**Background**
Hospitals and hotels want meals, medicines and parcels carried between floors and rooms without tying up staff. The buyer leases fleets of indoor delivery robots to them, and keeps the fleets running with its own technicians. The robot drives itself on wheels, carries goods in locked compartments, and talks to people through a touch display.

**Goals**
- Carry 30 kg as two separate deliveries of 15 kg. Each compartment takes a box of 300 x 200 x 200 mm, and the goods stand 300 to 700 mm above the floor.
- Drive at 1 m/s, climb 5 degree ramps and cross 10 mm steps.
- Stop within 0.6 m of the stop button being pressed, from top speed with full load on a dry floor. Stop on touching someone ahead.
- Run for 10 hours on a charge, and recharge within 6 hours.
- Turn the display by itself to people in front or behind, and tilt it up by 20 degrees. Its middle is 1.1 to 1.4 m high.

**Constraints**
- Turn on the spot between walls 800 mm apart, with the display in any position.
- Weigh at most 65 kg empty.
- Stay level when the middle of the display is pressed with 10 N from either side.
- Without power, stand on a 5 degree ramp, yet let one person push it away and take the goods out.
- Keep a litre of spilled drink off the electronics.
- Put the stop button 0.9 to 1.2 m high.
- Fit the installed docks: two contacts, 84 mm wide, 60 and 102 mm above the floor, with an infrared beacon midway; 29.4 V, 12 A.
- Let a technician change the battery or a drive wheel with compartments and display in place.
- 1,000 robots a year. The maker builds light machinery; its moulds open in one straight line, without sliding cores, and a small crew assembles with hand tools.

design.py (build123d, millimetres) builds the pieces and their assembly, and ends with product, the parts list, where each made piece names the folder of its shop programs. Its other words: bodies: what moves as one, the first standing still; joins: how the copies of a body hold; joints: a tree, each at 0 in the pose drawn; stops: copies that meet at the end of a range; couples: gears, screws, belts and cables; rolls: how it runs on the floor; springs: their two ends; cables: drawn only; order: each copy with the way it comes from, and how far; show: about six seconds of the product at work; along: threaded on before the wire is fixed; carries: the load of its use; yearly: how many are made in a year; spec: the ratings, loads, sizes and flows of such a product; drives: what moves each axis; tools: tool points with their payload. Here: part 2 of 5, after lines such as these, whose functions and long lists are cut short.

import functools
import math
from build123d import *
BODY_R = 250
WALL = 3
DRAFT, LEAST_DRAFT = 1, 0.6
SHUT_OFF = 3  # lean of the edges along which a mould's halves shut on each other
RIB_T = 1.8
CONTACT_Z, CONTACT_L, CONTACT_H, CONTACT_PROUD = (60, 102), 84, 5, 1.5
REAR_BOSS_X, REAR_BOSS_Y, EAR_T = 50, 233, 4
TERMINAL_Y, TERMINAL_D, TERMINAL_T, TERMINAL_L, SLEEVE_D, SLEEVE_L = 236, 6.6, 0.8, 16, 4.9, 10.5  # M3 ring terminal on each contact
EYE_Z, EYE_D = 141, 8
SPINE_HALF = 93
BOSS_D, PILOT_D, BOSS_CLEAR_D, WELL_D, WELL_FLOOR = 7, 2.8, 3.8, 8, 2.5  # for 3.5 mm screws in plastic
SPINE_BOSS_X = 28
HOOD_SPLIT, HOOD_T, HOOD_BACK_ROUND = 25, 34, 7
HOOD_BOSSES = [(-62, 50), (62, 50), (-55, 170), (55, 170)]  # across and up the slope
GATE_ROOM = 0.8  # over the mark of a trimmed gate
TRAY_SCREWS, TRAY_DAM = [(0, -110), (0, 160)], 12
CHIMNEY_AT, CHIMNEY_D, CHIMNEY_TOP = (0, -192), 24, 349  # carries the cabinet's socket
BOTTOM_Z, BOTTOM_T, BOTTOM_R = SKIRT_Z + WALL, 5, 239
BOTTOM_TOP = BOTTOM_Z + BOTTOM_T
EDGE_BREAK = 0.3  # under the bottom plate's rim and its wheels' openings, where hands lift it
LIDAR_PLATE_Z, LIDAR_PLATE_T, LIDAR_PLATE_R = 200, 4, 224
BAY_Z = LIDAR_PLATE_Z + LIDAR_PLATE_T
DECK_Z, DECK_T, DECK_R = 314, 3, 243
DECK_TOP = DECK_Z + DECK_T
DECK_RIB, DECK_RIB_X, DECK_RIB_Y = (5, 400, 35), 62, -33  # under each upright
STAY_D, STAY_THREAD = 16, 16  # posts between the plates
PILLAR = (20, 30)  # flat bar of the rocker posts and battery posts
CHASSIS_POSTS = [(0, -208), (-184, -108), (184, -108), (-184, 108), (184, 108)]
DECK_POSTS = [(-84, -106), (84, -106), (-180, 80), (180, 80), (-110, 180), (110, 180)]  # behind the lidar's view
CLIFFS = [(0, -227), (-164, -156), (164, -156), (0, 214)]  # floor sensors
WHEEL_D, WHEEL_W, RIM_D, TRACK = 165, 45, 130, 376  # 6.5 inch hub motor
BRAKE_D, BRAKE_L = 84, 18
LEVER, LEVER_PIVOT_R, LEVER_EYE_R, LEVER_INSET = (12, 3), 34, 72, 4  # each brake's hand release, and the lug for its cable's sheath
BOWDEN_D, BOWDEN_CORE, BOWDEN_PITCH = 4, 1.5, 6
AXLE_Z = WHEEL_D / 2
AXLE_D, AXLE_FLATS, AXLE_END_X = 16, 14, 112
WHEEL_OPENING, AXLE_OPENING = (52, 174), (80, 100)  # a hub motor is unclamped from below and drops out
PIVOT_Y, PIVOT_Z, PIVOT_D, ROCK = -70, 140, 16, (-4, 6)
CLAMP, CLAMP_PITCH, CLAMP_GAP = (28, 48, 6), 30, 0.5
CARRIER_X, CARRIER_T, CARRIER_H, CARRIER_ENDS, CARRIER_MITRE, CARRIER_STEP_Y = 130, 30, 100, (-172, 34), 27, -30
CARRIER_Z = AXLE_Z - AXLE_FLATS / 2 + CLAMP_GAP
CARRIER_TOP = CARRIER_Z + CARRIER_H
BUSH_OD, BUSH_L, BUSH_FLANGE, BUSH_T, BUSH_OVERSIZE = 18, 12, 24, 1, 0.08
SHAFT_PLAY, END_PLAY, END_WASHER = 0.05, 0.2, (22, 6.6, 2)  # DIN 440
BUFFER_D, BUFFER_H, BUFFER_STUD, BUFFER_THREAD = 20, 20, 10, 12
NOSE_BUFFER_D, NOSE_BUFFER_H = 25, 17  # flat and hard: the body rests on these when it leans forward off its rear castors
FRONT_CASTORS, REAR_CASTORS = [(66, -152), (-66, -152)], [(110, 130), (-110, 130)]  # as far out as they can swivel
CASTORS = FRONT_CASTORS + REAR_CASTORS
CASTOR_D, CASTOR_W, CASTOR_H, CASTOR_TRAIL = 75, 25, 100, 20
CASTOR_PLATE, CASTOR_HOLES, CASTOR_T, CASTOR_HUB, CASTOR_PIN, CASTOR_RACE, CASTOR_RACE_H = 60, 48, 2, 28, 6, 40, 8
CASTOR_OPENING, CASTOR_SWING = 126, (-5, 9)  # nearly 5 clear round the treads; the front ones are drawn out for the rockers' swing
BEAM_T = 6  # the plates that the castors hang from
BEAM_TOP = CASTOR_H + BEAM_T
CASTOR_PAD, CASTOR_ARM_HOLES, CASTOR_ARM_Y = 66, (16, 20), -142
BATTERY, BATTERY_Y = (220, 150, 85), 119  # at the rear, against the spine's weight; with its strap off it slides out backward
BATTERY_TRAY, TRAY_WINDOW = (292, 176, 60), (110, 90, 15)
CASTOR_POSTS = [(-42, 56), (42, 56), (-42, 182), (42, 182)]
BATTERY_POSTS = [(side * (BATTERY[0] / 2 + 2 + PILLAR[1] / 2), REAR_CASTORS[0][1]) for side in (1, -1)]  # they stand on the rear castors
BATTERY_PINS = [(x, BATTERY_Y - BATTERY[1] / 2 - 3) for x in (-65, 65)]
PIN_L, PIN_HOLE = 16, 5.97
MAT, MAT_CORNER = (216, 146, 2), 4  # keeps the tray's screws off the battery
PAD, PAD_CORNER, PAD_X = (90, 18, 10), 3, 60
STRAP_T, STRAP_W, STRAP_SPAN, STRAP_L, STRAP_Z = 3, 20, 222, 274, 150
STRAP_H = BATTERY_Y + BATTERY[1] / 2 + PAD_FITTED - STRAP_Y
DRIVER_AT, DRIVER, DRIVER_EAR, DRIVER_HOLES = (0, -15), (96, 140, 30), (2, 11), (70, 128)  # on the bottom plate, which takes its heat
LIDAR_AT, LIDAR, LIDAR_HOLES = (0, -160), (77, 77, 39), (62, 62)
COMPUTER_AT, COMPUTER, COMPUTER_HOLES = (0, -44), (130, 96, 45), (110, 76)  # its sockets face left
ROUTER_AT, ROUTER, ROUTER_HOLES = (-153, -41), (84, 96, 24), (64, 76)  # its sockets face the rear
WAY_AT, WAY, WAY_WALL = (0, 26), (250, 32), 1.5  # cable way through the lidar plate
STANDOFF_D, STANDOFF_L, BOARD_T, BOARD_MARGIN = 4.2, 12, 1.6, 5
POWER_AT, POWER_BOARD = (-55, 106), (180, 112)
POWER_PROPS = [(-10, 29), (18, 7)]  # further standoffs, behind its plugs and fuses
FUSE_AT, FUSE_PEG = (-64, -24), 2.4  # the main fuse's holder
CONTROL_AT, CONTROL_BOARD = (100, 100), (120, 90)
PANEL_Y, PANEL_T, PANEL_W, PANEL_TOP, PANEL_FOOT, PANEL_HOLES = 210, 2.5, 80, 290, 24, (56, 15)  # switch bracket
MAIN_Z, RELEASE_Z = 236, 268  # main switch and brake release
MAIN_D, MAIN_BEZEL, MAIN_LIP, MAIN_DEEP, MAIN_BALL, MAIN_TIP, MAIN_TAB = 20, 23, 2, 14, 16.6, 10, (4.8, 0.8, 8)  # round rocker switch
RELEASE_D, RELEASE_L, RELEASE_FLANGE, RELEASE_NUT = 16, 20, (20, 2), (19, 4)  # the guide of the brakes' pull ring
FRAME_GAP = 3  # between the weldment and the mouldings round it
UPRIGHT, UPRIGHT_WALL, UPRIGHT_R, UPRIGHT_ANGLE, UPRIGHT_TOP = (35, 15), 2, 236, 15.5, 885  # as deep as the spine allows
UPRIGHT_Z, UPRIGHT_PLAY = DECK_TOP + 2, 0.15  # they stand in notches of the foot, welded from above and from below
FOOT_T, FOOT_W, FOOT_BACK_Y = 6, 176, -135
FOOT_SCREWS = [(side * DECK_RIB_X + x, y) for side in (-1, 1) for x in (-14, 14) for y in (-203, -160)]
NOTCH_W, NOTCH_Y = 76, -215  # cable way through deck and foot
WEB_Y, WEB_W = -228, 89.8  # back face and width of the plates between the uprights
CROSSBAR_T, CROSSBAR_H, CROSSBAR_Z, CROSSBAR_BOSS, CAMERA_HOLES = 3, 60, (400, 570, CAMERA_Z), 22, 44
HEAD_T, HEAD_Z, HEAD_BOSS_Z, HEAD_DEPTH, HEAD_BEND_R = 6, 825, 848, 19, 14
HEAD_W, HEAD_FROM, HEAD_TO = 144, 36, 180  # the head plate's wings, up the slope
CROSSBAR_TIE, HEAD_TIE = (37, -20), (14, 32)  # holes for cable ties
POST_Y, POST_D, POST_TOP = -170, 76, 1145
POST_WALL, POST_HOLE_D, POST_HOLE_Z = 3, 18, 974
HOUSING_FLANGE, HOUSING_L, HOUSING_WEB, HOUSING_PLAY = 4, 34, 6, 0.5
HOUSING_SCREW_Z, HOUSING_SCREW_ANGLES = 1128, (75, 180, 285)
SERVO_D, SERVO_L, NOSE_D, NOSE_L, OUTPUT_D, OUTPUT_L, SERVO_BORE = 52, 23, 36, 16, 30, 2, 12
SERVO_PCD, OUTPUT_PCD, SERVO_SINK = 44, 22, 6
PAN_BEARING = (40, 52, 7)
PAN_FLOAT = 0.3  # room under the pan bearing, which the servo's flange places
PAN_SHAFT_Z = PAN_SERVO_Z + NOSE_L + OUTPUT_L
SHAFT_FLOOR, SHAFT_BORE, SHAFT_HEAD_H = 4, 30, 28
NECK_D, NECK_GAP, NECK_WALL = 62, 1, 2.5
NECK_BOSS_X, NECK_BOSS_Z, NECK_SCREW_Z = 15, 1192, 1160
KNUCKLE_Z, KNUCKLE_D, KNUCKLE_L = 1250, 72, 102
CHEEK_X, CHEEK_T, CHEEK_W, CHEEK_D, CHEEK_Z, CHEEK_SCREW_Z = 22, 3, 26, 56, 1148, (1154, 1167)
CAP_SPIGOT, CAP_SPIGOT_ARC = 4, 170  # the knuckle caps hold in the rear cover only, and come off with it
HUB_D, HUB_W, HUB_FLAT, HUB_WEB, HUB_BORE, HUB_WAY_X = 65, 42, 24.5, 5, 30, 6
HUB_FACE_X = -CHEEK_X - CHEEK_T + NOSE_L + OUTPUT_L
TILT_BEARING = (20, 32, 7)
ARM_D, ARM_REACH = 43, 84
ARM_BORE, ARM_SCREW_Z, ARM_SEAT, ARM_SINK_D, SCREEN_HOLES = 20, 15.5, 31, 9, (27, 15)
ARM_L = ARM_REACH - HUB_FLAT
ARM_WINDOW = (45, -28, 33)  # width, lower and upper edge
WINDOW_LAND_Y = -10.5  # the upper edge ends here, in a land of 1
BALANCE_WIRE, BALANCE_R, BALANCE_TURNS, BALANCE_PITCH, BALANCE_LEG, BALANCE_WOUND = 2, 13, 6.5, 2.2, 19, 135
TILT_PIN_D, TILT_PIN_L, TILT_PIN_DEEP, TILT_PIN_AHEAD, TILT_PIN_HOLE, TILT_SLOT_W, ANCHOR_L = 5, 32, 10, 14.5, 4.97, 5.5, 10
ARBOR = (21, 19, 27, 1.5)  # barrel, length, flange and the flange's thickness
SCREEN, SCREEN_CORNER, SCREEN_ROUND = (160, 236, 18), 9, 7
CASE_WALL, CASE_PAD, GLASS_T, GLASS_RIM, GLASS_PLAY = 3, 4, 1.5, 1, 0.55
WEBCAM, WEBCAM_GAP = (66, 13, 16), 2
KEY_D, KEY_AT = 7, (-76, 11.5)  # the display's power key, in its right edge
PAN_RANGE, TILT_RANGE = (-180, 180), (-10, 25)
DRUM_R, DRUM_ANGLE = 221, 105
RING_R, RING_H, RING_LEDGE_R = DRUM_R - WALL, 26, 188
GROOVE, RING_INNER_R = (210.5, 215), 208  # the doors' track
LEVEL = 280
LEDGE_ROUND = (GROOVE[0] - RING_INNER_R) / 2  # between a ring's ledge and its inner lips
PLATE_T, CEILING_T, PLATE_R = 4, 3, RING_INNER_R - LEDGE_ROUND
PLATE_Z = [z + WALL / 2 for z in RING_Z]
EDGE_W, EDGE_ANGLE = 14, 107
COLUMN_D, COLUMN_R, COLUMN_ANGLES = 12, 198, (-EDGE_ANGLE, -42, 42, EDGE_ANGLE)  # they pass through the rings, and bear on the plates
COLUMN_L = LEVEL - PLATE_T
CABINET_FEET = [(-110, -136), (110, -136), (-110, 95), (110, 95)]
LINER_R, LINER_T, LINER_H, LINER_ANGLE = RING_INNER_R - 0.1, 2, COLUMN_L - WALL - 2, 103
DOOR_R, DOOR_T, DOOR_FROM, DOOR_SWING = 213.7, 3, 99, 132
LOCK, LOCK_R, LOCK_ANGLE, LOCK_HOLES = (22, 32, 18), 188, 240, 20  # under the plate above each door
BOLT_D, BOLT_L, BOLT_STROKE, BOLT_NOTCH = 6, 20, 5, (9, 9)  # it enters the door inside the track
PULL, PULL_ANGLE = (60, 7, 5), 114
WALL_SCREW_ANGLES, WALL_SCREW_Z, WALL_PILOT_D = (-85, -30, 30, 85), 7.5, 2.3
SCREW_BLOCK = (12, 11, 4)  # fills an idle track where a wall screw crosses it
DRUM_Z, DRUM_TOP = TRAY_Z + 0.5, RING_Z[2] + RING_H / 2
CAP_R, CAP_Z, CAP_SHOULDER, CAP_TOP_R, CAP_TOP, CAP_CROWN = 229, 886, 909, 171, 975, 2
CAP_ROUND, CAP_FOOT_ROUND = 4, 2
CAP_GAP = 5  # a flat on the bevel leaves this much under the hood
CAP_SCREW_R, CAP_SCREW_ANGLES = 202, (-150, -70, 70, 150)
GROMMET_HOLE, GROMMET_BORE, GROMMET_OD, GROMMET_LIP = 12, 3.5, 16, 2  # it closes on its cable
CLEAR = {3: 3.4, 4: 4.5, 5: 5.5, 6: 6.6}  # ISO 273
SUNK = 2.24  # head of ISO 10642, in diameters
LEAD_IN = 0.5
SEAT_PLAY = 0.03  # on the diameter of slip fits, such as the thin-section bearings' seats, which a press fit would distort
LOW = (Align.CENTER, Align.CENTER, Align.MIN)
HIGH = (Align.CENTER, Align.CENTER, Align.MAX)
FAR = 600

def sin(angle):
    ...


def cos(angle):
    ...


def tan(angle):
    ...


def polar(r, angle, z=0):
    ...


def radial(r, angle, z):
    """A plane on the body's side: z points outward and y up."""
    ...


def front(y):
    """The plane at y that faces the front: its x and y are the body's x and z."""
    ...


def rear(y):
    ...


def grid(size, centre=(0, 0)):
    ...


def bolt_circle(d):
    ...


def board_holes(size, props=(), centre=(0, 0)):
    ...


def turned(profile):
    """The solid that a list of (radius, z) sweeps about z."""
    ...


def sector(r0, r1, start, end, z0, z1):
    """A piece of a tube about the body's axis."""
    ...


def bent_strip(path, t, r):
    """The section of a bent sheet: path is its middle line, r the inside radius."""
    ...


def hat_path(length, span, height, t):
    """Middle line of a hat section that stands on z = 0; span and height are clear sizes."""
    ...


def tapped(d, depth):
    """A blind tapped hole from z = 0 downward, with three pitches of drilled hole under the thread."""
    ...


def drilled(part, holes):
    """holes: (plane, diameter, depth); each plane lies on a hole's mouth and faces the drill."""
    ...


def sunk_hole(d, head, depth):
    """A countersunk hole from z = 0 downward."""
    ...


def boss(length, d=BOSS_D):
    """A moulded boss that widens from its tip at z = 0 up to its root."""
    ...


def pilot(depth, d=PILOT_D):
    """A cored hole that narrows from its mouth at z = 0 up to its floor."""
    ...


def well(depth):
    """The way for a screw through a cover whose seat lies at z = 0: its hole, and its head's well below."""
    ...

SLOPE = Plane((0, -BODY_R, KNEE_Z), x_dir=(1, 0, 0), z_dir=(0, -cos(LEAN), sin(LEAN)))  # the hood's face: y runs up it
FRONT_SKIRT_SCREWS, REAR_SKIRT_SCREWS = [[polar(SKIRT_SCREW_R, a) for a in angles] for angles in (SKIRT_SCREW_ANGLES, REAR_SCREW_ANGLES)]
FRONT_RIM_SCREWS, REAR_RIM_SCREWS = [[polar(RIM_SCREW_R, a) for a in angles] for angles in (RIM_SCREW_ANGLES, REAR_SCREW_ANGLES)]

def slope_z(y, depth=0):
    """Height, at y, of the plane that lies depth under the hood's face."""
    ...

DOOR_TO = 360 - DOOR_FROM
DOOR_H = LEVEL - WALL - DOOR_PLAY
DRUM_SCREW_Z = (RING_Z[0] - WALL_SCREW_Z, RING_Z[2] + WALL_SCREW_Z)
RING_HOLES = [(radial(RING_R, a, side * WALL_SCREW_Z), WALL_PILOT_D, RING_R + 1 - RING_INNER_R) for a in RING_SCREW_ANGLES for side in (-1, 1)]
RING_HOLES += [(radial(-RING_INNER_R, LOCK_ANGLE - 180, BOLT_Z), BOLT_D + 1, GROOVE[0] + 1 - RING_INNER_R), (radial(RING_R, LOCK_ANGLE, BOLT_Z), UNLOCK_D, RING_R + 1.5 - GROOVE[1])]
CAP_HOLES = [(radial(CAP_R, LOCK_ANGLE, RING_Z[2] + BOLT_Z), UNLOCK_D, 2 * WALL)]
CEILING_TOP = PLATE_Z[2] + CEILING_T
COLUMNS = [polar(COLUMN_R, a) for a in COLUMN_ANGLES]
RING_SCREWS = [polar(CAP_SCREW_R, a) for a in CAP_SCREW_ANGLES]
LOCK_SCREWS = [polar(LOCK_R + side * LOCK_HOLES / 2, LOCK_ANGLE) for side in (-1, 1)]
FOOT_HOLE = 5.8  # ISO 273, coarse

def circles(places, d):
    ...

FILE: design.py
def make_track_ring(holes=RING_HOLES):
    """Floor, shelf and ceiling each have one: a door track on both sides, and a ledge for the plate."""
    top, web, flat = RING_H / 2, WALL / 2, GATE_ROOM - RING_R
    d = (top - web) * tan(LEAST_DRAFT)
    half = [(RING_R - d, top), (GROOVE[1] + d, top), (GROOVE[1], web), (GROOVE[0], web), (GROOVE[0] - d, top), (RING_INNER_R + d, top), (RING_INNER_R, web), (RING_LEDGE_R, web)]
    with BuildPart() as ring:
        add(turned([(RING_R, 0), *half, *[(r, -z) for r, z in half[::-1]]]))
        fillet([e for e in ring.edges().filter_by(GeomType.CIRCLE) if abs(e.radius - RING_INNER_R) < 0.01], LEDGE_ROUND)
        with BuildSketch(Plane.YZ):  # a flat keeps the gate's mark off the cabinet's wall
            Polygon((-BODY_R, -top), (flat + d, -top), (flat, 0), (flat + d, top), (-BODY_R, top), align=None)
        extrude(amount=RING_R, both=True, mode=Mode.SUBTRACT)
        for start in (DOOR_FROM - 0.8, DOOR_TO + DOOR_SWING - 360):  # the doors' stops
            add(sector(GROOVE[0] - 1, GROOVE[1] + 1, start, start + 0.8, -web - WALL, web + WALL))
        with BuildSketch():  # posts, screws, chimney and lock pass the ledge
            add([circles(COLUMNS, COLUMN_D + 2), circles(RING_SCREWS, BOSS_CLEAR_D), circles([CHIMNEY_AT], CHIMNEY_D + 4)])
            with Locations(Location(polar(LOCK_R, LOCK_ANGLE), (0, 0, LOCK_ANGLE))):
                RectangleRounded(LOCK[0] + 3, LOCK[1] + 3, 3)
        extrude(amount=web, both=True, mode=Mode.SUBTRACT)
    return drilled(ring.part, holes)


def make_screw_block():
    with BuildPart() as block:
        with BuildSketch():
            Rectangle(*SCREW_BLOCK[:2], align=(Align.CENTER, Align.MIN))
            with Locations((0, WALL_SCREW_Z - WALL / 2)):
                Circle(WALL_PILOT_D / 2, mode=Mode.SUBTRACT)
        extrude(amount=SCREW_BLOCK[2])
    return block.part


def level_plate(t, holes, sunk, screw, d):
    """holes: (places, diameter); sunk: the places of countersunk screws, in holes of d."""
    with BuildPart() as plate:
        with BuildSketch():
            Circle(PLATE_R)
            for places, size in ((COLUMNS, CLEAR[6]), *holes):
                add(circles(places, size), mode=Mode.SUBTRACT)
        extrude(amount=t)
        with Locations(*[(*p[:2], t) for p in sunk]):
            add(sunk_hole(d, screw * SUNK, t), mode=Mode.SUBTRACT)
    return plate.part


def make_floor_plate():
    """Its notch takes the tray's chimney, which turns the cabinet true to its feet."""
    with BuildPart() as plate:
        add(level_plate(PLATE_T, [(RING_SCREWS, 3)], CABINET_FEET, 5, FOOT_HOLE))
        with BuildSketch():
            SlotCenterPoint((0, -BODY_R), CHIMNEY_AT, CHIMNEY_D + 1.5)
        extrude(amount=PLATE_T, mode=Mode.SUBTRACT)
    return plate.part


def make_shelf_plate():
    return level_plate(PLATE_T, [(RING_SCREWS, 3), ([CHIMNEY_AT], GROMMET_HOLE)], LOCK_SCREWS, 3, CLEAR[3])


def make_ceiling_plate():
    return level_plate(CEILING_T, [(RING_SCREWS, BOSS_CLEAR_D)], LOCK_SCREWS, 3, CLEAR[3])


def make_cabinet_wall():
    with BuildPart() as wall:
        add(sector(RING_R, DRUM_R, -DRUM_ANGLE, DRUM_ANGLE, DRUM_Z, DRUM_TOP))
        with Locations(*[radial(DRUM_R, a, z) for a in WALL_SCREW_ANGLES for z in DRUM_SCREW_Z]):
            add(sunk_hole(CLEAR[3], 6, 2 * WALL), mode=Mode.SUBTRACT)
    return wall.part


def make_edge_post():
    with BuildPart() as post:
        Box(EDGE_W, DRUM_TOP - DRUM_Z, WALL, align=(Align.CENTER, Align.MIN, Align.MAX))
        with Locations(*[(0, z - DRUM_Z) for z in DRUM_SCREW_Z]):
            add(sunk_hole(CLEAR[3], 6, 2 * WALL), mode=Mode.SUBTRACT)
    return post.part


def make_liner():
    return sector(LINER_R - LINER_T, LINER_R, -LINER_ANGLE, LINER_ANGLE, 0, LINER_H)


NOTCH_ANGLES = [LOCK_ANGLE + side * math.degrees(BOLT_NOTCH[0] / 2 / DOOR_R) for side in (-1, 1)]


def make_door():
    with BuildPart() as door:
        add(sector(DOOR_R - DOOR_T, DOOR_R, DOOR_FROM, DOOR_TO, 0, DOOR_H))
        add(sector(RING_INNER_R, RING_R, *NOTCH_ANGLES, DOOR_H - BOLT_NOTCH[1], LEVEL), mode=Mode.SUBTRACT)
    return door.part


def make_door_pull():
    length, height, t = PULL
    with BuildPart() as pull:
        with BuildSketch() as outline:
            Rectangle(length, height, align=(Align.CENTER, Align.MIN))
            fillet(outline.vertices().group_by(Axis.Y)[-1], height - 1)
        extrude(amount=t)
    return pull.part


def cap_body(inset):
    slant = math.degrees(math.atan2(CAP_R - CAP_TOP_R, CAP_TOP - CAP_SHOULDER))
    shoulder = (CAP_R - inset - (CAP_SHOULDER - CAP_Z) * tan(DRAFT), CAP_SHOULDER - inset * tan(slant / 2))
    edge = (CAP_TOP_R - inset * tan(45 - slant / 2), CAP_TOP - inset)
    with BuildPart() as body:
        with BuildSketch(Plane.XZ) as profile:
            Polygon((0, CAP_Z - inset), (CAP_R - inset, CAP_Z - inset), shoulder, edge, (CAP_TOP_R / 4, edge[1] + CAP_CROWN), (0, edge[1] + CAP_CROWN), align=None)
            fillet([profile.vertices().sort_by_distance(p)[0] for p in (shoulder, edge)], CAP_ROUND - inset)
            if not inset:
                fillet(profile.vertices().sort_by_distance((CAP_R, CAP_Z))[0], CAP_FOOT_ROUND)
        revolve(axis=Axis.Z)
        split(bisect_by=SLOPE.offset(-HOOD_T - CAP_GAP - inset), keep=Keep.BOTTOM)
    return body.part


def cap_notch():
    """Room for the spine."""
    with BuildPart() as notch:
        with BuildSketch(front(0)):
            with Locations((0, CAP_Z - 1)):
                Trapezoid(2 * (SPINE_HALF + FRAME_GAP + 1), CAP_SHOULDER + 11 - CAP_Z, 90 - SHUT_OFF, align=(Align.CENTER, Align.MIN))
        extrude(amount=BODY_R)
    return notch.part


def make_cap(holes=CAP_HOLES):
    with BuildPart() as inside:
        with Locations(*[polar(CAP_SCREW_R, a, CEILING_TOP) for a in CAP_SCREW_ANGLES]):
            add(boss(CAP_TOP - CEILING_TOP, BOSS_D - 0.6))
        for angle in (0, 45, 90, 135):
            with BuildSketch(Plane((0, 0, CAP_TOP - 4), x_dir=polar(1, angle), z_dir=polar(1, angle - 90))):
                Trapezoid(RIB_T + 0.2, 14, 89, rotation=180)
            extrude(amount=CAP_R, both=True)
        add(cap_body(WALL / 2), mode=Mode.INTERSECT)
    with BuildPart() as cap:
        add(cap_body(0))
        add(cap_body(WALL), mode=Mode.SUBTRACT)
        add(inside.part)
        with Locations(*[polar(CAP_SCREW_R, a, CEILING_TOP) for a in CAP_SCREW_ANGLES]):
            add(pilot(28), mode=Mode.SUBTRACT)
        add(cap_notch(), mode=Mode.SUBTRACT)
    return drilled(cap.part, holes)


# ================================================================ chassis
ROCKER_POSTS = [(side * (CARRIER_X - (CARRIER_T + PILLAR[0]) / 2 - BUSH_T - END_PLAY), PIVOT_Y) for side in (1, -1)]
CASTOR_SCREWS = [p for castor in CASTORS for p in grid((CASTOR_HOLES, CASTOR_HOLES), castor)]
DRIVER_SCREWS = grid(DRIVER_HOLES[::-1], DRIVER_AT)
SKIRT_SCREWS, RIM_SCREWS = FRONT_SKIRT_SCREWS + REAR_SKIRT_SCREWS, FRONT_RIM_SCREWS + REAR_RIM_SCREWS
BOTTOM_SCREWS, LIDAR_PLATE_SCREWS = CHASSIS_POSTS + CASTOR_POSTS + ROCKER_POSTS, CHASSIS_POSTS + BATTERY_POSTS + ROCKER_POSTS
PANEL_SCREWS = [(side * PANEL_HOLES[0] / 2, PANEL_Y - PANEL_HOLES[1]) for side in (-1, 1)]
UNIT_SCREWS = [*grid(LIDAR_HOLES, LIDAR_AT), *grid(COMPUTER_HOLES, COMPUTER_AT), *grid(ROUTER_HOLES, ROUTER_AT)]
STANDOFFS = [*board_holes(POWER_BOARD, POWER_PROPS, POWER_AT), *board_holes(CONTROL_BOARD, centre=CONTROL_AT)]


def make_bottom_plate():
    with BuildPart() as plate:
        with BuildSketch():
            Circle(BOTTOM_R)
            with GridLocations(TRACK, 0, 2, 1):
                RectangleRounded(*WHEEL_OPENING, 16, mode=Mode.SUBTRACT)
            with PolarLocations(AXLE_END_X - 4, 2):
                RectangleRounded(*AXLE_OPENING, 16, align=(Align.MIN, Align.CENTER), mode=Mode.SUBTRACT)
            with Locations(*FRONT_CASTORS):
                SlotCenterPoint((0, sum(CASTOR_SWING) / 2), (0, CASTOR_SWING[1]), CASTOR_OPENING, mode=Mode.SUBTRACT)
            for places, d in ((REAR_CASTORS, CASTOR_OPENING), (BOTTOM_SCREWS, CLEAR[6]), (SKIRT_SCREWS + DRIVER_SCREWS, 4), (CLIFFS, EYE_D)):
                add(circles(places, d), mode=Mode.SUBTRACT)
        extrude(amount=BOTTOM_T)
        underside = plate.faces().sort_by(Axis.Z)[0]
        chamfer([e for cut in underside.wires() if cut.length > CASTOR_OPENING for e in cut.edges()], EDGE_BREAK)
    return plate.part


def make_lidar_plate():
    with BuildPart() as plate:
        with BuildSketch():
            Circle(LIDAR_PLATE_R)
            with Locations(WAY_AT):
                SlotOverall(*WAY, mode=Mode.SUBTRACT)
            for places, d in ((LIDAR_PLATE_SCREWS + DECK_POSTS, CLEAR[6]), (UNIT_SCREWS, CLEAR[3]), (STANDOFFS, STANDOFF_D), (PANEL_SCREWS, 4)):
                add(circles(places, d), mode=Mode.SUBTRACT)
        extrude(amount=LIDAR_PLATE_T)
    return plate.part


def cable_notch():
    with BuildSketch() as notch:
        with Locations((0, NOTCH_Y)):
            RectangleRounded(NOTCH_W, 100, 6, align=(Align.CENTER, Align.MAX))
        add(circles([CHIMNEY_AT], CHIMNEY_D))
    return notch.sketch

def make_deck_plate():
    with BuildPart() as plate:
        with BuildSketch():
            Circle(DECK_R)
            add(cable_notch(), mode=Mode.SUBTRACT)
            for places, d in ((DECK_POSTS + FOOT_SCREWS, CLEAR[6]), (CABINET_FEET, CLEAR[5]), (RIM_SCREWS + TRAY_SCREWS, 4)):
                add(circles(places, d), mode=Mode.SUBTRACT)
        extrude(amount=DECK_T)
    return plate.part


def make_deck_rib():
    """Stitch-welded under the deck: it takes the spine's bending back to the deck posts."""
    with BuildPart() as rib:
        Box(*DECK_RIB, align=HIGH)
    return rib.part


def rod(d, length):
    r = d / 2
    return turned([(0, 0), (r - LEAD_IN, 0), (r, LEAD_IN), (r, length - LEAD_IN), (r - LEAD_IN, length), (0, length)])


def stay(d, length):
    """A round post, tapped M6 at both ends."""
    with BuildPart() as post:
        add(rod(d, length))
        with Locations(Location((0, 0, length)), Location((0, 0, 0), (180, 0, 0))):
            add(tapped(6, STAY_THREAD), mode=Mode.SUBTRACT)
    return post.part


def make_chassis_post():
    return stay(STAY_D, LIDAR_PLATE_Z - BOTTOM_TOP)


def make_deck_post():
    return stay(STAY_D, DECK_Z - BAY_Z)


ROCKER_SHAFT_L = 2 * (CARRIER_X + CARRIER_T / 2 + BUSH_T + END_PLAY)


def make_rocker_shaft():
    return stay(PIVOT_D - SHAFT_PLAY, ROCKER_SHAFT_L)


def pillar(length):
    """A post of flat bar, tapped M6 at both ends."""
    with BuildPart() as post:
        Box(*PILLAR, length, align=LOW)
        with Locations(Location((0, 0, length)), Location((0, 0, 0), (180, 0, 0))):
            add(tapped(6, STAY_THREAD), mode=Mode.SUBTRACT)
    return post.part


def reamed(d, length):
    """A bore along x, with a lead-in at both ends."""
    r, z = d / 2, length / 2
    return turned([(0, -z), (r + LEAD_IN, -z), (r, LEAD_IN - z), (r, z - LEAD_IN), (r + LEAD_IN, z), (0, z)]).moved(Rot(0, 90, 0))


def make_rocker_post():
    """The shaft lines both posts up before they are screwed down, and a set screw in each holds it."""
    with BuildPart() as post:
        add(pillar(LIDAR_PLATE_Z - BOTTOM_TOP))
        with Locations((0, 0, PIVOT_Z - BOTTOM_TOP)):
            add(reamed(PIVOT_D, PILLAR[0]), mode=Mode.SUBTRACT)
            Cylinder(3, PILLAR[1], rotation=(90, 0, 0), align=LOW, mode=Mode.SUBTRACT)
    return post.part


def make_battery_post():
    """Leads the body's weight to a rear castor, guides the battery, and takes its strap's screw."""
    with BuildPart() as post:
        add(pillar(LIDAR_PLATE_Z - BEAM_TOP))
        with Locations((0, 0, STRAP_Z - BEAM_TOP)):
            Cylinder(3, PILLAR[0], rotation=(0, 90, 0), mode=Mode.SUBTRACT)
    return post.part


CABINET_FOOT_L = PLATE_Z[0] - DECK_TOP


def make_cabinet_foot():
    """Stands on the deck and through the tray, tapped M5 from end to end."""
    with BuildPart() as foot:
        add(rod(STAY_D, CABINET_FOOT_L))
        Cylinder(2.5, CABINET_FOOT_L, align=LOW, mode=Mode.SUBTRACT)
    return foot.part


def make_castor_post():
    return stay(STAY_D, CASTOR_H - BOTTOM_TOP)


def make_cabinet_post():
    return stay(COLUMN_D, COLUMN_L)


STRAP_PATH = hat_path(STRAP_L, STRAP_SPAN, STRAP_H, STRAP_T)
PANEL_PATH = [(-PANEL_FOOT, PANEL_T / 2), (-PANEL_T / 2, PANEL_T / 2), (-PANEL_T / 2, PANEL_TOP - BAY_Z)]
PANEL_CONTROLS = [(MAIN_Z, MAIN_D), (RELEASE_Z, RELEASE_D + 0.3)]


def folded(path, t, r, width):
    """A strip of sheet that lies along x and is bent up toward z."""
    with BuildPart() as strip:
        with BuildSketch(Plane.XZ):
            add(bent_strip(path, t, r))
        extrude(amount=width / 2, both=True)
    return strip.part


CASTOR_ARM_SCREWS = grid(CASTOR_ARM_HOLES, (0, CASTOR_ARM_Y))
CASTOR_ARM_THREADS, BATTERY_TRAY_THREADS = CASTOR_SCREWS[:4], CASTOR_SCREWS[8:]


def make_castor_arm():
    """Reaches in from the left wheel carrier to its castor; turned over, it serves on the right."""
    (x, y), half, outside = FRONT_CASTORS[0], CASTOR_PAD / 2, CARRIER_X + CARRIER_T / 2 + 3
    with BuildPart() as arm:
        with BuildSketch() as outline:
            Polygon((x - half, y - half), (x + half, y - half), (outside, CARRIER_ENDS[0]), (outside, y + half), (x - half, y + half), align=None)
            fillet(outline.vertices(), 6)
            add(circles(CASTOR_ARM_THREADS, 6), mode=Mode.SUBTRACT)
            with Locations((CARRIER_X, 0)):
                add(circles(CASTOR_ARM_SCREWS, CLEAR[6]), mode=Mode.SUBTRACT)
        extrude(amount=BEAM_T)
    return arm.part


def make_battery_tray():
    with BuildPart() as tray:
        with BuildSketch():
            with Locations((0, BATTERY_Y)):
                RectangleRounded(*BATTERY_TRAY)
                RectangleRounded(*TRAY_WINDOW, mode=Mode.SUBTRACT)
            add([circles(BATTERY_TRAY_THREADS, 6), circles(BATTERY_PINS, PIN_HOLE)], mode=Mode.SUBTRACT)
        extrude(amount=BEAM_T)
        with Locations(*[Pos(*p, BEAM_T) for p in CASTOR_POSTS], *[Location((*p, 0), (180, 0, 0)) for p in BATTERY_POSTS]):
            add(sunk_hole(CLEAR[6], 6 * SUNK, BEAM_T), mode=Mode.SUBTRACT)
    return tray.part


STRAP_FEET = [(x, 0) for x, _ in BATTERY_POSTS]


def make_battery_strap():
    with BuildPart() as strap:
        add(folded(STRAP_PATH, STRAP_T, STRAP_T, STRAP_W))
        extrude(circles(STRAP_FEET, CLEAR[6]), amount=STRAP_T, mode=Mode.SUBTRACT)
    return strap.part


def make_battery_mat():
    with BuildPart() as mat:
        with BuildSketch():
            RectangleRounded(MAT[0], MAT[1], MAT_CORNER)
        extrude(amount=MAT[2])
    return mat.part


def make_pad(size):
    with BuildPart() as pad:
        with BuildSketch():
            RectangleRounded(size[0], size[1], PAD_CORNER)
        extrude(amount=size[2])
    return pad.part


def make_switch_bracket():
    with BuildPart() as bracket:
        add(folded(PANEL_PATH, PANEL_T, PANEL_T, PANEL_W))
        with BuildSketch():
            add(circles([(-PANEL_HOLES[1], side * PANEL_HOLES[0] / 2) for side in (-1, 1)], CLEAR[4]))
        extrude(amount=PANEL_T, mode=Mode.SUBTRACT)
        with BuildSketch(Plane.YZ):
            add([circles([(0, z - BAY_Z)], d) for z, d in PANEL_CONTROLS])
        extrude(amount=-PANEL_T, mode=Mode.SUBTRACT)
    return bracket.part


AXLE_SEAT, CASTOR_ARM_SEAT = AXLE_Z + AXLE_FLATS / 2 - CARRIER_Z, BEAM_TOP - CARRIER_Z
NOSE_BUFFER_TOP, BUFFER_CENTRE = CARRIER_TOP + NOSE_BUFFER_H - PIVOT_Z, CARRIER_TOP + BUFFER_H - BUFFER_D / 2 - PIVOT_Z
BUFFER_Y = [math.ceil(PIVOT_Y + NOSE_BUFFER_D / 2 + (LIDAR_PLATE_Z - PIVOT_Z - NOSE_BUFFER_TOP * cos(ROCK[0])) / sin(ROCK[0])),
            round(PIVOT_Y + (LIDAR_PLATE_Z - BUFFER_D / 2 - PIVOT_Z - BUFFER_CENTRE * cos(ROCK[1])) / sin(ROCK[1]))]  # they meet the lidar plate at the rocker's ends


def make_wheel_carrier():
    """The rocker. Its origin lies under the axle, whose upper flat bears on the floor of its slot."""
    nose, tail = CARRIER_ENDS
    with BuildPart() as carrier:
        with BuildSketch(Plane.YZ):
            Polygon((nose, CASTOR_ARM_SEAT), (CARRIER_STEP_Y, CASTOR_ARM_SEAT), (CARRIER_STEP_Y, 0), (tail, 0), (tail - CARRIER_H * tan(CARRIER_MITRE), CARRIER_H), (nose, CARRIER_H), align=None)
        extrude(amount=CARRIER_T / 2, both=True)
        Box(FAR, AXLE_D + 0.2, AXLE_SEAT, align=LOW, mode=Mode.SUBTRACT)
        with Locations((0, PIVOT_Y, PIVOT_Z - CARRIER_Z)):
            add(reamed(BUSH_OD, CARRIER_T), mode=Mode.SUBTRACT)
        with Locations(*[(0, side * CLAMP_PITCH / 2, 0) for side in (-1, 1)], *[(*p, CASTOR_ARM_SEAT) for p in CASTOR_ARM_SCREWS]):
            add(tapped(6, STAY_THREAD), rotation=(180, 0, 0), mode=Mode.SUBTRACT)
        with Locations(*[(0, y, CARRIER_H) for y in BUFFER_Y]):
            add(tapped(6, BUFFER_THREAD), mode=Mode.SUBTRACT)
    return carrier.part


def make_axle_clamp():
    with BuildPart() as clamp:
        with BuildSketch():
            RectangleRounded(CLAMP[0], CLAMP[1], 4)
            with GridLocations(0, CLAMP_PITCH, 1, 2):
                Circle(CLEAR[6] / 2, mode=Mode.SUBTRACT)
        extrude(amount=CLAMP[2])
    return clamp.part


def tube(outer, bore, length):
    with BuildPart() as body:
        Cylinder(outer / 2, length, align=LOW)
        Cylinder(bore / 2, length, align=LOW, mode=Mode.SUBTRACT)
    return body.part


def make_charging_contact():
    """Its face stands through the rear skirt; the ring terminal of its lead has a tapped hole of its own, so that no plastic lies in the joint."""
    with BuildPart() as contact:
        with BuildSketch(Plane.XY.offset(-CONTACT_H / 2)):
            with Locations((0, REAR_BOSS_Y - EAR_T)):
                Rectangle(CONTACT_L, BODY_R, align=(Align.CENTER, Align.MIN))
                Rectangle(2 * REAR_BOSS_X + 12, EAR_T, align=(Align.CENTER, Align.MIN))
            Circle(BODY_R + CONTACT_PROUD, mode=Mode.INTERSECT)
            add(circles([(0, TERMINAL_Y)], 3), mode=Mode.SUBTRACT)
        extrude(amount=CONTACT_H)
        with BuildSketch(rear(REAR_BOSS_Y)):
            add(circles([(-REAR_BOSS_X, 0), (REAR_BOSS_X, 0)], 3.1))
        extrude(amount=-EAR_T, mode=Mode.SUBTRACT)
    return contact.part


def circuit_board(size, props=()):
    with BuildPart() as board:
        with BuildSketch():
            Rectangle(*size)
            add(circles(board_holes(size, props), 3.2), mode=Mode.SUBTRACT)
        extrude(amount=BOARD_T)
    return board.part


def make_power_board():
    return drilled(circuit_board(POWER_BOARD, POWER_PROPS), [(Plane((*FUSE_AT, BOARD_T)), FUSE_PEG, BOARD_T)])


def make_control_board():
    return circuit_board(CONTROL_BOARD)


# ================================================================ spine frame, welded
UPRIGHT_L = UPRIGHT_TOP - UPRIGHT_Z
HEAD_MID = HEAD_DEPTH + HEAD_T / 2
HEAD_KNEE = (WEB_Y - HEAD_T / 2, slope_z(WEB_Y - HEAD_T / 2, HEAD_MID))
HEAD_HOLES = [*HOOD_BOSSES, *[(side * HEAD_TIE[0], HEAD_TIE[1]) for side in (-1, 1)]]
POST_FOOT_Z = slope_z(POST_Y, HEAD_DEPTH)


def make_spine_foot():
    with BuildPart() as foot:
        with BuildSketch() as outline:
            with Locations((0, FOOT_BACK_Y)):
                Rectangle(FOOT_W, BODY_R, align=(Align.CENTER, Align.MAX))
            fillet(outline.vertices().group_by(Axis.Y)[-1], 10)
            Circle(BODY_R - WALL - FRAME_GAP, mode=Mode.INTERSECT)
            add([cable_notch(), circles(FOOT_SCREWS, 6)], mode=Mode.SUBTRACT)
            with Locations(*[Location(polar(UPRIGHT_R - UPRIGHT[1] / 2 - UPRIGHT_PLAY, a), (0, 0, a)) for a in (-UPRIGHT_ANGLE, UPRIGHT_ANGLE)]):
                RectangleRounded(UPRIGHT[0] + 2 * UPRIGHT_PLAY, 2 * UPRIGHT[1], UPRIGHT_WALL + 1, align=(Align.CENTER, Align.MAX), mode=Mode.SUBTRACT)
        extrude(amount=FOOT_T)
    return foot.part


def make_upright():
    with BuildPart() as upright:
        with BuildSketch():
            RectangleRounded(*UPRIGHT, UPRIGHT_WALL + 1)
            RectangleRounded(*[side - 2 * UPRIGHT_WALL for side in UPRIGHT], 1, mode=Mode.SUBTRACT)
        extrude(amount=UPRIGHT_L)
    return upright.part


def make_crossbar():
    """Ties the uprights and takes the covers' screws; the top one carries the depth camera."""
    with BuildPart() as bar:
        with BuildSketch():
            Rectangle(WEB_W, CROSSBAR_H)
            add(circles([(side * x, y) for x, y in ((SPINE_BOSS_X, CROSSBAR_BOSS), CROSSBAR_TIE) for side in (-1, 1)], CLEAR[4]), mode=Mode.SUBTRACT)
        extrude(amount=CROSSBAR_T)
        with Locations(*[Location((side * CAMERA_HOLES / 2, 0, 0), (180, 0, 0)) for side in (-1, 1)]):
            add(sunk_hole(CLEAR[3], 3 * SUNK, CROSSBAR_T), mode=Mode.SUBTRACT)
    return bar.part


def make_head_plate():
    end = SLOPE.from_local_coords((0, HEAD_TO, -HEAD_MID))
    with BuildPart() as plate:
        with BuildSketch(Plane.YZ):
            add(bent_strip([(HEAD_KNEE[0], HEAD_Z), HEAD_KNEE, (end.Y, end.Z)], HEAD_T, HEAD_BEND_R))
        extrude(amount=WEB_W / 2, both=True)
        with BuildSketch(SLOPE.offset(-HEAD_DEPTH)):
            with Locations((0, HEAD_FROM)):
                RectangleRounded(HEAD_W, HEAD_TO - HEAD_FROM, 10, align=(Align.CENTER, Align.MIN))
        extrude(amount=-HEAD_T)
        with BuildSketch(SLOPE.offset(-HEAD_DEPTH)):
            add(circles(HEAD_HOLES, CLEAR[4]))
        extrude(amount=-HEAD_T, mode=Mode.SUBTRACT)
        with BuildSketch(front(WEB_Y)):
            add(circles([(side * SPINE_BOSS_X, HEAD_BOSS_Z) for side in (-1, 1)], CLEAR[4]))
        extrude(amount=HEAD_T, mode=Mode.SUBTRACT)
    return plate.part


def make_lower_post():
    """A tube, mitred to stand upright on the head plate. Its origin is the middle of the mitre."""
    top = POST_TOP - HOUSING_FLANGE - POST_FOOT_Z
    with BuildPart() as post:
        with Locations((0, 0, -POST_D)):
            add(tube(POST_D, POST_D - 2 * POST_WALL, top + POST_D))
        split(bisect_by=Plane((0, 0, 0), SLOPE.x_dir, SLOPE.z_dir), keep=Keep.TOP)
        with Locations(radial(POST_D / 2, 0, POST_HOLE_Z - POST_FOOT_Z)):
            Cylinder(POST_HOLE_D / 2, POST_D / 4, mode=Mode.SUBTRACT)
        with Locations(*[radial(POST_D / 2, a, HOUSING_SCREW_Z - POST_FOOT_Z) for a in HOUSING_SCREW_ANGLES]):
            add(sunk_hole(CLEAR[3], 3 * SUNK, 2 * POST_WALL), mode=Mode.SUBTRACT)
    return post.part


# ================================================================ neck and screen
HOUSING_R = POST_D / 2 - POST_WALL - HOUSING_PLAY / 2
HOUSING_OUTSIDE = [(HOUSING_R - 1, -HOUSING_L), (HOUSING_R, 1 - HOUSING_L), (HOUSING_R, -HOUSING_FLANGE), (POST_D / 2, -HOUSING_FLANGE), (POST_D / 2, -1), (POST_D / 2 - 1, 0)]
PAN_SEAT_R, TILT_SEAT_R = (PAN_BEARING[1] + SEAT_PLAY) / 2, (TILT_BEARING[1] + SEAT_PLAY) / 2
PAN_JOURNAL_R, TILT_JOURNAL_R = (PAN_BEARING[0] - SEAT_PLAY) / 2, (TILT_BEARING[0] - SEAT_PLAY) / 2
HOUSING_BORE = [(PAN_SEAT_R + LEAD_IN, 0), (PAN_SEAT_R, -LEAD_IN), (PAN_SEAT_R, -PAN_BEARING[2] - PAN_FLOAT), (PAN_BEARING[1] / 2 - 1.5, -PAN_BEARING[2] - PAN_FLOAT),
                (PAN_BEARING[1] / 2 - 1.5, HOUSING_WEB - HOUSING_L), (NOSE_D / 2 + 0.05, HOUSING_WEB - HOUSING_L), (NOSE_D / 2 + 0.05, -HOUSING_L)]


def make_pan_housing():
    """Sits in the lower post's mouth, with the pan bearing on top and the servo under it."""
    with BuildPart() as housing:
        add(turned(HOUSING_OUTSIDE + HOUSING_BORE))
        with Locations(*[(x, y, -HOUSING_L) for x, y in bolt_circle(SERVO_PCD)]):
            Cylinder(1.5, HOUSING_WEB, align=LOW, mode=Mode.SUBTRACT)
        with Locations(*[radial(HOUSING_R, a, HOUSING_SCREW_Z - POST_TOP) for a in HOUSING_SCREW_ANGLES]):
            Cylinder(1.5, 2 * (HOUSING_R - NOSE_D / 2), mode=Mode.SUBTRACT)
    return housing.part


SHAFT_R = NECK_D / 2 - NECK_WALL - 0.1
SHAFT_SHOULDER = POST_TOP - PAN_SHAFT_Z
SHAFT_HEAD = SHAFT_SHOULDER + NECK_GAP
SHAFT_L = SHAFT_HEAD + SHAFT_HEAD_H
SHAFT_OUTSIDE = [(PAN_JOURNAL_R - 1, 0), (PAN_JOURNAL_R, 1), (PAN_JOURNAL_R, SHAFT_SHOULDER), (PAN_BEARING[0] / 2 + 1.6, SHAFT_SHOULDER), (PAN_BEARING[0] / 2 + 1.6, SHAFT_HEAD),
                 (SHAFT_R, SHAFT_HEAD), (SHAFT_R, SHAFT_L - LEAD_IN), (SHAFT_R - LEAD_IN, SHAFT_L)]
SHAFT_INSIDE = [(SHAFT_BORE / 2 + LEAD_IN, SHAFT_L), (SHAFT_BORE / 2, SHAFT_L - LEAD_IN), (SHAFT_BORE / 2, SHAFT_FLOOR), (SERVO_BORE / 2, SHAFT_FLOOR), (SERVO_BORE / 2, 0)]


def make_pan_shaft():
    with BuildPart() as shaft:
        add(turned(SHAFT_OUTSIDE + SHAFT_INSIDE))
        for side in (-1, 1):  # flats for the cheeks, which stand on their shoulders
            with Locations((side * CHEEK_X, 0, CHEEK_Z - PAN_SHAFT_Z)):
                Box(NECK_D, NECK_D, SHAFT_L, align=(Align.MIN if side > 0 else Align.MAX, Align.CENTER, Align.MIN), mode=Mode.SUBTRACT)
        with Locations(*[radial(0, 90, z - PAN_SHAFT_Z) for z in CHEEK_SCREW_Z]):
            Cylinder(2, NECK_D, mode=Mode.SUBTRACT)
        with Locations(radial(0, 180, NECK_SCREW_Z - PAN_SHAFT_Z)):
            Cylinder(1.5, NECK_D, align=LOW, mode=Mode.SUBTRACT)
        with Locations(*bolt_circle(OUTPUT_PCD)):
            Cylinder(CLEAR[3] / 2, SHAFT_FLOOR, align=LOW, mode=Mode.SUBTRACT)
    return shaft.part


CHEEK_SLOT = (7, 34, -47)  # the tilt servo's lead: width, length and middle


def cheek():
    """A side of the tilt yoke, about the tilt axis; z = 0 is its outer face."""
    with BuildPart() as plate:
        with BuildSketch() as outline:
            Circle(CHEEK_D / 2)
            Rectangle(CHEEK_W, KNUCKLE_Z - CHEEK_Z, align=(Align.CENTER, Align.MAX))
            fillet([v for v in outline.vertices() if -CHEEK_D < v.Y < -1], 8)
        extrude(amount=-CHEEK_T)
        with Locations(*[(0, z - KNUCKLE_Z) for z in CHEEK_SCREW_Z]):
            add(sunk_hole(CLEAR[4], 4 * SUNK, CHEEK_T), mode=Mode.SUBTRACT)
    return plate.part


def make_servo_cheek():
    with BuildPart() as plate:
        add(cheek())
        with BuildSketch():
            Circle(NOSE_D / 2 + 0.15)
            add(circles(bolt_circle(SERVO_PCD), 3))
            with Locations((0, CHEEK_SLOT[2])):
                SlotOverall(CHEEK_SLOT[1], CHEEK_SLOT[0], rotation=90)
        extrude(amount=-CHEEK_T, mode=Mode.SUBTRACT)
    return plate.part


TILT_PIN_AT, ANCHOR_AT = [(-TILT_PIN_AHEAD, side * (BALANCE_R + (BALANCE_WIRE + TILT_PIN_D) / 2)) for side in (1, -1)]  # on the axle cheek, outside the spring's legs
BALANCE_Z = BALANCE_WIRE / 2 + 0.5
BALANCE_TIPS = [(-BALANCE_LEG, -BALANCE_R, BALANCE_Z), (-BALANCE_LEG, BALANCE_R, BALANCE_Z + BALANCE_TURNS * BALANCE_PITCH)]


def make_axle_cheek():
    r, angle = math.hypot(*TILT_PIN_AT), math.degrees(math.atan2(*TILT_PIN_AT[::-1]))
    play = math.degrees((TILT_SLOT_W - TILT_PIN_D) / 2 / r)
    with BuildPart() as plate:
        add(cheek())
        with BuildSketch():
            Circle(CLEAR[6] / 2)
            add(circles([ANCHOR_AT], TILT_PIN_HOLE))
            SlotArc(CenterArc((0, 0), r, angle - TILT_RANGE[1] + play, TILT_RANGE[1] - TILT_RANGE[0] - 2 * play), TILT_SLOT_W)
        extrude(amount=-CHEEK_T, mode=Mode.SUBTRACT)
    return plate.part


def make_balance_spring():
    """About the tilt axis, with z = 0 on the axle cheek; its coils are drawn as a ring."""
    with BuildPart() as spring:
        with BuildSketch(Plane.XZ):
            SlotCenterPoint((BALANCE_R, (BALANCE_TIPS[0][2] + BALANCE_TIPS[1][2]) / 2), (BALANCE_R, BALANCE_Z), BALANCE_WIRE + 0.04)
        revolve(axis=Axis.Z)
        with Locations(*[Location(tip, (0, 90, 0)) for tip in BALANCE_TIPS]):
            Cylinder(BALANCE_WIRE / 2, BALANCE_LEG, align=LOW)
    return spring.part


def spigot_outside(d, length, flange_d, t):
    """A spring's guide, from the back of its flange at z = 0."""
    return [(flange_d / 2, 0), (flange_d / 2, t), (d / 2, t), (d / 2, length - LEAD_IN), (d / 2 - LEAD_IN, length)]


def make_spring_arbor():
    return turned([(CLEAR[6] / 2, 0), *spigot_outside(*ARBOR), (CLEAR[6] / 2, ARBOR[1])])


TILT_AXLE_COLLAR = CHEEK_X - HUB_W / 2
TILT_AXLE_L = TILT_AXLE_COLLAR + TILT_BEARING[2]
TILT_AXLE_OUTSIDE = [(TILT_BEARING[0] / 2 + 1.5, 0), (TILT_BEARING[0] / 2 + 1.5, TILT_AXLE_COLLAR), (TILT_JOURNAL_R, TILT_AXLE_COLLAR),
                     (TILT_JOURNAL_R, TILT_AXLE_L - LEAD_IN), (TILT_JOURNAL_R - LEAD_IN, TILT_AXLE_L)]


def make_tilt_axle():
    return turned([(3, 0), *TILT_AXLE_OUTSIDE, (3, TILT_AXLE_L)])


HUB_OUTSIDE = [(HUB_D / 2 - LEAD_IN, -HUB_W / 2), (HUB_D / 2, LEAD_IN - HUB_W / 2), (HUB_D / 2, HUB_W / 2 - LEAD_IN), (HUB_D / 2 - LEAD_IN, HUB_W / 2)]
HUB_SEAT = [(TILT_SEAT_R + LEAD_IN, HUB_W / 2), (TILT_SEAT_R, HUB_W / 2 - LEAD_IN), (TILT_SEAT_R, HUB_W / 2 - TILT_BEARING[2]),
            (HUB_BORE / 2, HUB_W / 2 - TILT_BEARING[2]), (HUB_BORE / 2, HUB_FACE_X + HUB_WEB), (SERVO_BORE / 2, HUB_FACE_X + HUB_WEB)]
HUB_POCKET = [(SERVO_BORE / 2, HUB_FACE_X), (NOSE_D / 2 + 1, HUB_FACE_X), (NOSE_D / 2 + 1, LEAD_IN - HUB_W / 2), (NOSE_D / 2 + 1 + LEAD_IN, -HUB_W / 2)]
HUB_WAY_D = 11
HUB_PIN = (-TILT_PIN_AT[1], TILT_PIN_AT[0], HUB_W / 2)


def make_tilt_hub():
    """About its own z, which is the body's x; its -y is the front, and its +x points down."""
    with BuildPart() as hub:
        add(turned(HUB_OUTSIDE + HUB_SEAT + HUB_POCKET))
        with Locations((0, -HUB_FLAT, 0)):
            Box(HUB_D, HUB_D, HUB_D, align=(Align.CENTER, Align.MAX, Align.CENTER), mode=Mode.SUBTRACT)
        with Locations(*[(x, y, HUB_FACE_X) for x, y in bolt_circle(OUTPUT_PCD)]):
            Cylinder(CLEAR[3] / 2, HUB_WEB, align=LOW, mode=Mode.SUBTRACT)
        with Locations(radial(0, 0, HUB_WAY_X), radial(0, 90, HUB_WAY_X)):  # the screen's cable comes in below and leaves at the front
            Cylinder(HUB_WAY_D / 2, HUB_D, align=LOW, mode=Mode.SUBTRACT)
        with Locations(front(-HUB_FLAT)):
            with GridLocations(2 * ARM_SCREW_Z, 0, 2, 1):
                add(tapped(5, 10), mode=Mode.SUBTRACT)
        with Locations(HUB_PIN):
            r, floor = TILT_PIN_HOLE / 2, -TILT_PIN_DEEP - 1
            add(turned([(0, 0), (0, floor - 0.6 * r), (r, floor), (r, 0)]), mode=Mode.SUBTRACT)
    return hub.part


ARM_OUTSIDE = [(ARM_D / 2 - LEAD_IN, 0), (ARM_D / 2, LEAD_IN), (ARM_D / 2, ARM_L - LEAD_IN), (ARM_D / 2 - LEAD_IN, ARM_L)]


def make_screen_arm():
    with BuildPart() as arm:
        add(turned([(ARM_BORE / 2, 0), *ARM_OUTSIDE, (ARM_BORE / 2, ARM_L)]))
        with Locations((0, 0, ARM_L)):
            with GridLocations(0, 2 * ARM_SCREW_Z, 1, 2):
                CounterBoreHole(CLEAR[5] / 2, ARM_SINK_D / 2, ARM_L - ARM_SEAT)
            with Locations(*grid(SCREEN_HOLES)):
                add(tapped(4, 10), mode=Mode.SUBTRACT)
    return arm.part


NECK_Z = POST_TOP + NECK_GAP - KNUCKLE_Z
BARREL_L = KNUCKLE_L - 2 * NECK_WALL
NECK_BOSSES = [(side * NECK_BOSS_X, NECK_BOSS_Z - KNUCKLE_Z) for side in (-1, 1)]


def neck_body(inset, run_out=0):
    """Upper post and knuckle, about the knuckle's middle; run_out lengthens their three open ends."""
    with BuildPart() as body:
        Cylinder(NECK_D / 2 - inset, inset + run_out - NECK_Z, align=HIGH)
        Cylinder(KNUCKLE_D / 2 - inset, KNUCKLE_L + 2 * (inset + run_out), rotation=(0, 90, 0))
        fillet(body.edges().filter_by(GeomType.BSPLINE), NECK_WALL / 2 + inset)
    return body.part


def neck_ends():
    """The knuckle's ends lean in from the covers' seam, for draft."""
    with BuildPart() as room:
        with BuildSketch(Plane.XY.offset(NECK_Z)):
            for turn in (0, 180):
                with Locations(Rot(0, 0, turn)):
                    Trapezoid(BARREL_L, KNUCKLE_D, 90 - LEAST_DRAFT, align=(Align.CENTER, Align.MIN))
        extrude(amount=FAR)
    return room.part


def neck_half(is_front, bosses):
    with BuildPart() as inside:
        add(bosses)
        add(neck_body(NECK_WALL / 2), mode=Mode.INTERSECT)
    with BuildPart() as half:
        add(neck_body(0))
        add(neck_body(NECK_WALL), mode=Mode.SUBTRACT)
        add(inside.part)
        add(neck_ends(), mode=Mode.INTERSECT)
        split(bisect_by=front(0) if is_front else rear(0))
    return half.part


def arm_window():
    width, low, high = ARM_WINDOW
    with BuildPart() as window:
        with BuildSketch(front(-1)):
            with Locations((0, low)):
                RectangleRounded(width, high - low, 16, align=(Align.CENTER, Align.MIN))
        extrude(amount=KNUCKLE_D / 2, taper=-DRAFT)
        with Locations((0, WINDOW_LAND_Y)):
            Cylinder(width / 2 - 1, KNUCKLE_D, align=(Align.CENTER, Align.MAX, Align.MIN))
    return window.part


def make_neck_front():
    with BuildPart() as bosses:
        with Locations(front(0)):
            with Locations(*NECK_BOSSES):
                add(boss(NECK_D / 2))
    with BuildPart() as cover:
        add(neck_half(True, bosses.part))
        with Locations(front(0)):
            with Locations(*NECK_BOSSES):
                add(pilot(24), mode=Mode.SUBTRACT)
        add(arm_window(), mode=Mode.SUBTRACT)
    return cover.part

def make_neck_rear():
    with BuildPart() as bosses:
        with Locations(rear(0)):
            with Locations(*NECK_BOSSES):
                add(boss(NECK_D / 2, WELL_D + 3.5))
    with BuildPart() as cover:
        add(neck_half(False, bosses.part))
        with Locations(front(0)):
            with Locations(*NECK_BOSSES):
                add(well(NECK_D / 2), mode=Mode.SUBTRACT)
        with Locations(radial(NECK_D / 2, 180, NECK_SCREW_Z - KNUCKLE_Z)):
            add(sunk_hole(CLEAR[3], 3 * SUNK, 2 * NECK_WALL), mode=Mode.SUBTRACT)
    return cover.part


def make_knuckle_cap():
    """Its spigot lies toward +x."""
    r, fit, depth = KNUCKLE_D / 2, KNUCKLE_D / 2 - NECK_WALL - 0.1, CAP_SPIGOT
    with BuildPart() as cap:
        add(turned([(0, NECK_WALL), (0, 0.5), (fit - 1.4, 0.5), (fit - 1.35, 0), (r, 0), (r, 1), (r - 1.5, NECK_WALL)]))
        with BuildSketch(Plane.XZ.rotated((0, 0, -CAP_SPIGOT_ARC / 2))):
            Polygon((fit - 1.35, 0), (fit - 1.3, -depth), (fit - LEAD_IN, -depth), (fit - 0.05, LEAD_IN - depth), (fit, 0), align=None)
        revolve(axis=Axis.Z, revolution_arc=CAP_SPIGOT_ARC)
    return cap.part


def case_body(inset):
    w, h, depth = SCREEN
    with BuildPart() as body:
        with BuildSketch(Plane.XY.offset(depth)):
            RectangleRounded(w - 2 * inset, h - 2 * inset, SCREEN_CORNER - inset)
        extrude(amount=inset - depth, taper=DRAFT)
        fillet(body.edges().group_by(Axis.Z)[0], SCREEN_ROUND - inset)
    return body.part


WEBCAM_PLACE = Plane((0, SCREEN[1] / 2, SCREEN[2] - 2 - WEBCAM[2] / 2 + 1), x_dir=(1, 0, 0), z_dir=(0, 1, 0))
KEY_PLACE = Plane((-SCREEN[0] / 2, *KEY_AT), x_dir=(0, 1, 0), z_dir=(-1, 0, 0))
CASE_HOLES = [(WEBCAM_PLACE, 6, 2 * CASE_WALL), (KEY_PLACE, KEY_D, 2 * CASE_WALL)]


def make_screen_case(holes=CASE_HOLES):
    w, h, depth = SCREEN
    with BuildPart() as case:
        add(case_body(0))
        add(case_body(CASE_WALL), mode=Mode.SUBTRACT)
        with BuildSketch(Plane.XY.offset(depth)):
            RectangleRounded(w - 2 * GLASS_RIM, h - 2 * GLASS_RIM, SCREEN_CORNER - GLASS_RIM)
        extrude(amount=-GLASS_T, mode=Mode.SUBTRACT)
        with BuildSketch(Plane.XY.offset(CASE_WALL)):  # ribs that spread the arm's load
            with PolarLocations(0, 4, 22.5, 180):
                Rectangle(w - 16, 1.5)
        extrude(amount=2.5)
        with Locations((0, 0, CASE_WALL)):
            Cylinder(ARM_D / 2 + 2, depth, align=LOW, mode=Mode.SUBTRACT)
            Cylinder(ARM_D / 2 + 2.5, CASE_PAD - CASE_WALL, align=LOW)
        with BuildSketch():
            add([circles([(0, 0)], ARM_BORE), circles(grid(SCREEN_HOLES), CLEAR[4])])
        extrude(amount=depth, mode=Mode.SUBTRACT)
    return drilled(case.part, holes)


# ================================================================ bought units
def block(size, corner):
    with BuildPart() as body:
        with BuildSketch():
            RectangleRounded(size[0], size[1], corner)
        extrude(amount=size[2])
    return body.part


BRAKE_FACE = -WHEEL_W / 2 - 0.5
LEVER_Z, LUG_Z = BRAKE_FACE - LEVER_INSET, BRAKE_FACE - BRAKE_L + LEVER[1] / 2


def brake_tab(root_r):
    """A flat bar that stands up from a brake, with an eye for the release cable's core."""
    with BuildPart() as tab:
        with BuildSketch():
            SlotCenterPoint(((root_r + LEVER_EYE_R) / 2, 0), (LEVER_EYE_R, 0), LEVER[0])
            add(circles([(LEVER_EYE_R, 0)], BOWDEN_CORE + 0.5), mode=Mode.SUBTRACT)
        extrude(amount=LEVER[1] / 2, both=True)
    return tab.part


def make_brake_lever():
    """Drawn toward the lug, it lifts the brake's armature; the brake's springs return it."""
    return brake_tab(LEVER_PIVOT_R)


def make_motor_stator():
    """Axle, brake and wound stator of a hub motor; x points up, and z outward from the wheel's middle."""
    end, shoulder, r = AXLE_END_X - TRACK / 2, CARRIER_X + CARRIER_T / 2 - TRACK / 2, AXLE_D / 2
    brake = BRAKE_FACE
    with BuildPart() as stator:
        add(turned([(0, end), (r - LEAD_IN, end), (r, end + LEAD_IN), (r, shoulder), (11, shoulder), (11, brake - BRAKE_L), (BRAKE_D / 2, brake - BRAKE_L), (BRAKE_D / 2, brake), (r, brake),
                    (r, -6), (36, -6), (36, -12), (55, -12), (55, 12), (36, 12), (36, 6), (r, 6), (r, 19), (0, 19)]))
        for side in (-1, 1):
            with Locations((side * (AXLE_FLATS + AXLE_D) / 2, 0, shoulder)):
                Box(AXLE_D, AXLE_D, FAR, align=HIGH, mode=Mode.SUBTRACT)
        with Locations((0, 0, LUG_Z)):
            add(brake_tab(LEVER_PIVOT_R))
        with Locations((BRAKE_D / 2, 0, LEVER_Z)):
            Box(BRAKE_D - 2 * LEVER_PIVOT_R + LEVER[0] + 2, LEVER[0] + 0.1, 2 * LEVER_INSET - 1, mode=Mode.SUBTRACT)  # the lever's slot
    return stator.part


def make_motor_wheel():
    half, r, bore = WHEEL_W / 2, RIM_D / 2, AXLE_D / 2 + 0.05
    with BuildPart() as wheel:
        add(turned([(bore, -half), (22, -half), (26, 3 - half), (r - 12, 3 - half), (r - 10, -half), (r, -half), (r, half), (r - 10, half), (r - 12, half - 3), (26, half - 3), (22, half), (0, half),
                    (0, 19.2), (bore, 19.2), (bore, 6.3), (20, 6.3), (20, 16), (55.6, 16), (55.6, -16), (20, -16), (20, -6.3), (bore, -6.3)]))
        with Locations((0, 0, half), (0, 0, -half)):
            with PolarLocations(r - 5, 6):
                Cylinder(3, 3, mode=Mode.SUBTRACT)  # its covers' screws
    return wheel.part


def make_motor_tyre():
    with BuildPart() as tyre:
        add(tube(WHEEL_D, RIM_D, WHEEL_W).moved(Pos(0, 0, -WHEEL_W / 2)))
        fillet(tyre.edges().filter_by(GeomType.CIRCLE).sort_by(SortBy.RADIUS)[-2:], 9)
        with Locations((0, 0, -8), (0, 0, 6)):
            add(tube(WHEEL_D + 2, WHEEL_D - 4, 2), mode=Mode.SUBTRACT)
    return tyre.part
